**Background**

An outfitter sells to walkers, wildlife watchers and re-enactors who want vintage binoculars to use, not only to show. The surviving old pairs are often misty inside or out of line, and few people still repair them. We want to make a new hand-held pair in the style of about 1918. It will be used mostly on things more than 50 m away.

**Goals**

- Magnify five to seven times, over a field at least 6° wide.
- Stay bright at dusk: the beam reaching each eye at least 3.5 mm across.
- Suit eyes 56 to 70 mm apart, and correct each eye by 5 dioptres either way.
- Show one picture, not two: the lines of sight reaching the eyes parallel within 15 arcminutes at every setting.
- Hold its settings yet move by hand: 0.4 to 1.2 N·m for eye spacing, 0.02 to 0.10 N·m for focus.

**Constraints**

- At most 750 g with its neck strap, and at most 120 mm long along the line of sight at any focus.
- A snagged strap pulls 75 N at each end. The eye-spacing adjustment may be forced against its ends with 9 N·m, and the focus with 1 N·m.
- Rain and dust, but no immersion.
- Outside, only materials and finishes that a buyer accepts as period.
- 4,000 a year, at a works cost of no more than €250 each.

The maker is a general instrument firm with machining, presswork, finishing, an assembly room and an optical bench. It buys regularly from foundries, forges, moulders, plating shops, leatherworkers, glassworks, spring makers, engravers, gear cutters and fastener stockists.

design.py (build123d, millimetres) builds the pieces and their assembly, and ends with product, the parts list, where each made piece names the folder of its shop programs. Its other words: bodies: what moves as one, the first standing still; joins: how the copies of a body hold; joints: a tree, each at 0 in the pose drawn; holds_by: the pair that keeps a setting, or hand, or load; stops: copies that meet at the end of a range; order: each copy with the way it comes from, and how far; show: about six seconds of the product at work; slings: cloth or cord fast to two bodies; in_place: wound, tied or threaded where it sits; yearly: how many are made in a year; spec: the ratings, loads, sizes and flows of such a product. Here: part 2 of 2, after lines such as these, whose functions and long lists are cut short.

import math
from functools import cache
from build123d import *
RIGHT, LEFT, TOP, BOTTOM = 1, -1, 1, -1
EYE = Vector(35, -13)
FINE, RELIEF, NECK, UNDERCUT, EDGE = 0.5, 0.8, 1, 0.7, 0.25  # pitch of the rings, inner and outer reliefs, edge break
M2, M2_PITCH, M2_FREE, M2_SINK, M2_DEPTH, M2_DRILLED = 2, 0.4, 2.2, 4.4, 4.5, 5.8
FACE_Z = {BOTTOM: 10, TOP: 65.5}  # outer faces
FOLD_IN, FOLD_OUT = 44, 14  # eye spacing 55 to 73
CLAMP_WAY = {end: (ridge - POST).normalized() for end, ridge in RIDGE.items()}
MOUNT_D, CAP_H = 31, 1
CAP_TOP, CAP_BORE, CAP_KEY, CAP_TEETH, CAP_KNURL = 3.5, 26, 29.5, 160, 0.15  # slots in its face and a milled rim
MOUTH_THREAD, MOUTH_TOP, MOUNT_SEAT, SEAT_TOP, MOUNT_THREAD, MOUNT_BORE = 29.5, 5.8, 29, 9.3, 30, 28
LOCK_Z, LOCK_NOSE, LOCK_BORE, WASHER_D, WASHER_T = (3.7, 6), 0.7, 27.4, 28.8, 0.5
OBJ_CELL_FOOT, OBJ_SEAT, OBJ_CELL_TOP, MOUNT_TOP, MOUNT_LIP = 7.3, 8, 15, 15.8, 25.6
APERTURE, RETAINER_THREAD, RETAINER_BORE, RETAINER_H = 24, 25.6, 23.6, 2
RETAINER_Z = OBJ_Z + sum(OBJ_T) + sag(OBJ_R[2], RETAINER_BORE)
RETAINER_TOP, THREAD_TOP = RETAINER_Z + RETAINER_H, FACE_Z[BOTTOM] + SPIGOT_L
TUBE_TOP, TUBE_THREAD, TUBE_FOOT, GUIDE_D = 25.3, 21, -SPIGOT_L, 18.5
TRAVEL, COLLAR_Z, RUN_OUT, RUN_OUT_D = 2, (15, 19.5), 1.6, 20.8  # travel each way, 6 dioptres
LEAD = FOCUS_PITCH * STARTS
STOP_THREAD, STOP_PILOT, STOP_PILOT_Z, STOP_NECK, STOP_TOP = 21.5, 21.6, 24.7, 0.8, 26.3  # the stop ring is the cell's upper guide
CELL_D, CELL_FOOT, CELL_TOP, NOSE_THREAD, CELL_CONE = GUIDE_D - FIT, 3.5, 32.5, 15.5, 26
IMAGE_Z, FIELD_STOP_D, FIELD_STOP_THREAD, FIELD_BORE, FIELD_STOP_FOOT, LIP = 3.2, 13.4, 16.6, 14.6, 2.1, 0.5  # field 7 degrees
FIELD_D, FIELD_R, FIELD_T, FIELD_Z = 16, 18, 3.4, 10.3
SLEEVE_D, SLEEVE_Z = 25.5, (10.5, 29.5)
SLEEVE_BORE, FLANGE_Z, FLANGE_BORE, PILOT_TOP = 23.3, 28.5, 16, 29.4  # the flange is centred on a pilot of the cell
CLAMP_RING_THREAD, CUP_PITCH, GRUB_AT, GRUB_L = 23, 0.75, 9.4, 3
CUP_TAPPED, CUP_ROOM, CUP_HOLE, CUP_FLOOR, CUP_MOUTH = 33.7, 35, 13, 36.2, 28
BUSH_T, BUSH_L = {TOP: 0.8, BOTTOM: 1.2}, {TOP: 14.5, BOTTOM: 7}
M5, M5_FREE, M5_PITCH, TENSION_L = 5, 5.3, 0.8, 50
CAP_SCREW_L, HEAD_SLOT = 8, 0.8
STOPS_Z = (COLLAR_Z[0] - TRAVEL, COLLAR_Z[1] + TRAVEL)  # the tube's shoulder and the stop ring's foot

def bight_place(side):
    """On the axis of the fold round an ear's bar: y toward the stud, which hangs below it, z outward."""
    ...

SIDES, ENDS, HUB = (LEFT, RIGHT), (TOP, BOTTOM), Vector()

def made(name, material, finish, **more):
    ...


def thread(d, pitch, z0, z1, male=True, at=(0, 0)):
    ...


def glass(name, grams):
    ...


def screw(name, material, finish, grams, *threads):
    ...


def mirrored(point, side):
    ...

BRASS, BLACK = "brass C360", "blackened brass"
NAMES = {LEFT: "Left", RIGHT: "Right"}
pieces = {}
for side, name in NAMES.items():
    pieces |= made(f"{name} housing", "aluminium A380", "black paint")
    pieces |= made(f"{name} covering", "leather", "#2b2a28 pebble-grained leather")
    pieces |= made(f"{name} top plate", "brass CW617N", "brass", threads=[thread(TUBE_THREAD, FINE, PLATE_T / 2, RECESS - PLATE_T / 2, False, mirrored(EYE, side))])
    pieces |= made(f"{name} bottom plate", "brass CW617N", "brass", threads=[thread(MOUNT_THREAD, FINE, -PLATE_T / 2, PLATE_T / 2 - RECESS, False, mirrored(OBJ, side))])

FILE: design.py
for name, threads in {
    "Objective mount": [thread(MOUNT_THREAD, FINE, THREAD_TOP, FACE_Z[BOTTOM] + NECK), thread(MOUTH_THREAD, FINE, CAP_H, MOUTH_TOP, False)],
    "Objective cap": [thread(MOUTH_THREAD, FINE, CAP_TOP, CAP_H + NECK)],
    "Lock ring": [thread(MOUTH_THREAD, FINE, LOCK_Z[0], LOCK_Z[1] - LOCK_NOSE)],
    "Eccentric ring": [],
    "Eccentric cell": [thread(RETAINER_THREAD, FINE, OBJ_CELL_TOP, RETAINER_Z, False)],
    "Lens retainer": [thread(RETAINER_THREAD, FINE, RETAINER_Z, RETAINER_TOP)],
    "Eyepiece tube": [thread(TUBE_THREAD, FINE, TUBE_FOOT, -NECK), thread(STOP_THREAD, FINE, STOP_PILOT_Z - FINE / 2, STOPS_Z[1] - RELIEF, False)],
    "Stop ring": [thread(STOP_THREAD, FINE, STOPS_Z[1], STOP_PILOT_Z - STOP_NECK)],
    "Lens cell": [thread(NOSE_THREAD, FINE, CELL_TOP, PILOT_TOP + NECK), thread(FIELD_STOP_THREAD, FINE, CELL_FOOT, FIELD_Z + RELIEF, False)],
    "Lens spacer": [],
    "Field stop": [thread(FIELD_STOP_THREAD, FINE, FIELD_Z, FIELD_STOP_FOOT)],
    "Focus sleeve": [],
    "Clamp ring": [thread(CLAMP_RING_THREAD, CUP_PITCH, CELL_TOP, SLEEVE_Z[1]), thread(NOSE_THREAD, FINE, SLEEVE_Z[1], CELL_TOP, False)],
    "Hinge sleeve": [],
    "Scale cap": [],
}.items():
    pieces |= made(name, BRASS, BLACK, threads=threads)

pieces |= made("Eyecup", "bakelite", "#3b2b25 plastic", threads=[thread(CLAMP_RING_THREAD, CUP_PITCH, SLEEVE_Z[1], CUP_TAPPED, False)])
pieces |= made("Tapped bush", "phosphor bronze", "bronze", threads=[thread(M5, M5_PITCH, BUSH_T[TOP], -BUSH_L[TOP], False)])
pieces |= made("Plain bush", "phosphor bronze", "bronze")
pieces |= made("Cap screw", BRASS, "brass", threads=[thread(M5, M5_PITCH, -CAP_SCREW_L, 0)])
pieces |= made("Hinge shim", "brass C260", "brass")
pieces |= made("Tab washer", "brass C260", BLACK)
pieces |= made("Prism clamp", "spring steel", "blackened steel", flexible=True)
pieces |= made("Prism pad", "card", "black card")
pieces |= made("Strap stud", BRASS, "brass")
pieces |= made("Strap", "leather", "#8a4b2a leather")
OBJECTIVE_LENS = "achromatic doublet 25 mm, f 110 mm, ground to order, back focus within 0.3 mm"
pieces |= {
    "Prism": glass("Porro prism 36 x 18, barium crown glass", 18),
    "Objective crown": glass(OBJECTIVE_LENS, 3.5),
    "Objective flint": glass(OBJECTIVE_LENS, 3.9),
    "Eye lens crown": glass("achromatic doublet 12.5 mm, f 25 mm, coated 400-700 nm", 0.86),
    "Eye lens flint": glass("achromatic doublet 12.5 mm, f 25 mm, coated 400-700 nm", 0.66),
    "Field lens": glass("singlet lens 16 mm, plano-convex, f 35 mm, glass, ground to order", 1.4),
    "Plate screw": screw("slotted countersunk screw ISO 2009 M2 x 6, brass", "brass", "brass", 0.17, thread(M2, M2_PITCH, -1.2, -6)),
    "Clamp screw": screw("spectacle screw M2 x 4, head 3, slotted, stainless", "stainless steel 304", "stainless steel", 0.13, thread(M2, M2_PITCH, 0, -4)),
    "Tension screw": screw("slotted pan head screw ISO 1580 M5 x 50, stainless, blackened, with nylon locking patch", "stainless steel 304", "blackened steel", 8, thread(M5, M5_PITCH, -12, -TENSION_L)),
    "Grub screw": {"bought": "ISO4026 M2x3"},
    "Dowel": {"bought": "ISO2338 1.5x3", "material": "stainless steel 304", "finish": "blackened steel"},
    "Drag ring": {"bought": "ORING 18.5x1"},
    "Disc spring": {"bought": "disc spring 12 x 5.2 x 0.6, stainless, blackened, 470 N", "material": "stainless spring steel 301", "finish": "blackened steel", "grams": 0.43, "flexible": True},
}


def named(k, *names):
    return [f"{name}-{k}" for name in names]


def put(copies, way, travel=40, **more):
    return {"put": [copies] if isinstance(copies, str) else copies, "from": list(way), "travel": travel, **more}


UP, DOWN = (0, 0, 1), (0, 0, -1)
FOCUSING = ["Lens cell", "Eye lens crown", "Eye lens flint", "Lens spacer", "Field lens", "Field stop", "Focus sleeve", "Clamp ring", "Eyecup"]
OBJECTIVE = ["Objective mount", "Eccentric ring", "Eccentric cell", "Objective crown", "Objective flint", "Lens retainer", "Tab washer", "Lock ring", "Objective cap"]
joins, joints, stops, bodies, halves, optics = [], [], [], {"left half": []}, [], []

for k, (side, name) in enumerate(NAMES.items(), 1):
    half, eye = f"{name.lower()} half", f"{name.lower()} eyepiece"
    two = lambda piece: [f"{piece}-{2 * k - 1}", f"{piece}-{2 * k}"]
    shell, cover, top, bottom = named(1, f"{name} housing", f"{name} covering", f"{name} top plate", f"{name} bottom plate")
    screws = [f"Plate screw-{6 * k - 5 + n}" for n in range(6)]
    bodies[half] = [shell, cover, top, bottom, *screws, *named(k, *OBJECTIVE, "Eyepiece tube", "Drag ring", "Stop ring", "Strap stud")]
    bodies[half] += [copy for piece in ("Prism", "Prism clamp", "Prism pad", "Clamp screw") for copy in two(piece)]
    bodies[eye] = named(k, *FOCUSING) + two("Grub screw")
    joins += [[cover, shell, "glue"], *[[pad, clamp, "glue"] for pad, clamp in zip(two("Prism pad"), two("Prism clamp"))]]
    joins += [[prism, shell, "glue"] for prism in two("Prism")]
    joins += [[a, b, "glue"] for a, b in ((top, shell), (bottom, shell), (f"Objective mount-{k}", bottom), (f"Eyepiece tube-{k}", top), named(k, "Stop ring", "Eyepiece tube"))]  # bedded in a compound that seals and locks
    joins += [[f"Strap stud-{k}", "Strap-1", "snap"]]
    swing = 360 * TRAVEL / LEAD
    joints.append({"name": f"{name.lower()} focus", "type": "screw", "on": half, "moves": eye, "at": [*mirrored(EYE, side), FACE_Z[TOP]], "axis": UP, "pitch": LEAD, "range": [-swing, swing], "holds_by": named(k, "Drag ring", "Lens cell")})
    stops += [{"joint": f"{name.lower()} focus", "at": way * swing, "between": named(k, "Lens cell", stop)} for way, stop in ((-1, "Eyepiece tube"), (1, "Stop ring"))]
    steps = [{"put": [shell]}, {"put": [cover], "in_place": "wound"}]
    for end, prism, pad, clamp, clamp_screw, plate, three in zip(ENDS, two("Prism"), two("Prism pad"), two("Prism clamp"), two("Clamp screw"), (top, bottom), (screws[:3], screws[3:])):
        way, tuck = (0, 0, end), mirrored(CLAMP_WAY[end] * -1.5, side)
        padded = {"group": f"padded {clamp}", "steps": [{"put": [clamp]}, put(pad, (0, 0, -end))]}
        steps += [put(prism, way), padded, {"put": [f"@padded {clamp}"], "path": [[*tuck, 0], [0, 0, 30 * end]]}, put(clamp_screw, way), put(plate, way), put(three, way)]
    halves.append({"group": half, "steps": steps})
    optics += [
        {"group": f"objective {k}", "steps": [{"put": [f"Eccentric cell-{k}"]}, put(named(k, "Objective crown", "Objective flint"), UP), put(f"Lens retainer-{k}", UP)]},
        *[put(copy, DOWN) for copy in (f"Objective mount-{k}", f"@objective {k}", *named(k, "Eccentric ring", "Tab washer", "Lock ring", "Objective cap"))],
        {"group": f"cell {k}", "steps": [{"put": [f"Lens cell-{k}"]}, put(named(k, "Eye lens crown", "Eye lens flint"), DOWN), *[put(copy, DOWN) for copy in named(k, "Lens spacer", "Field lens", "Field stop")]]},
        {"group": f"tube {k}", "steps": [{"put": [f"Eyepiece tube-{k}"]}, {"put": [f"Drag ring-{k}"], "from": UP, "travel": 30}]},
        put(f"@tube {k}", UP), put(f"@cell {k}", UP, 24, lead=LEAD, at=[*mirrored(EYE, side), 0]),
        *[put(copy, UP) for copy in (*named(k, "Stop ring", "Focus sleeve", "Clamp ring"), two("Grub screw"), f"Eyecup-{k}")],
    ]
bodies["right half"].append("Hinge sleeve-1")
joins += [["Tapped bush-1", "Left top plate-1", "press"], ["Plain bush-1", "Left bottom plate-1", "press"]]
ACROSS = (0, 1, 0)

product = {
    "name": "Prism field binoculars 6 x 24",
    "yearly": 4000,
    "pieces": pieces,
    "bodies": bodies,
    "joins": joins,
    "joints": [{"name": "fold", "type": "hinge", "on": "left half", "moves": "right half", "at": [0, 0, 0], "axis": DOWN, "range": [-FOLD_OUT, FOLD_IN], "holds_by": ["Tapped bush-1", "Right top plate-1"]}, *joints],
    "stops": stops + [{"joint": "fold", "at": a, "between": ["Left top plate-1", "Right top plate-1"]} for a in (-FOLD_OUT, FOLD_IN)],
    "spec": {
        "size": [154, None, 106],
        "grams": 680,
        "loads": [{"joint": "fold", "newton_metres": 9}, {"joint": "right focus", "newton_metres": 1}, *[{"on": f"{name} top plate-1", "newtons": 75, "way": UP, "at": list(bight_place(side).position)} for side, name in NAMES.items()]],
    },
    "slings": [["Strap-1", "left half", "right half"]],
    "order": [
        *halves, {"put": ["@left half"]}, put("@right half", (1, 0, 0), 60), put("Hinge sleeve-1", ACROSS),
        put("Dowel-1", UP), put("Dowel-2", DOWN), put("Tapped bush-1", UP), put("Hinge shim-1", DOWN), put("Plain bush-1", DOWN),
        put("Disc spring-1", DOWN), put("Disc spring-2", DOWN), put("Tension screw-1", DOWN, 60),
        put("Scale cap-1", UP), put("Cap screw-1", UP), *optics,
        {"put": ["Strap-1"], "in_place": "wound"}, *[put(f"Strap stud-{k}", Plane(bight_place(side)).z_dir, 8) for k, side in enumerate(SIDES, 1)],
    ],
    "show": [
        {"move": {"fold": 30}, "seconds": 1.5}, {"move": {"fold": 10}, "seconds": 1},
        {"move": {"left focus": 110}, "seconds": 0.8}, {"move": {"left focus": -40}, "seconds": 0.8},
        {"move": {"right focus": -110}, "seconds": 0.8}, {"move": {"right focus": 60}, "seconds": 0.8},
    ],
}
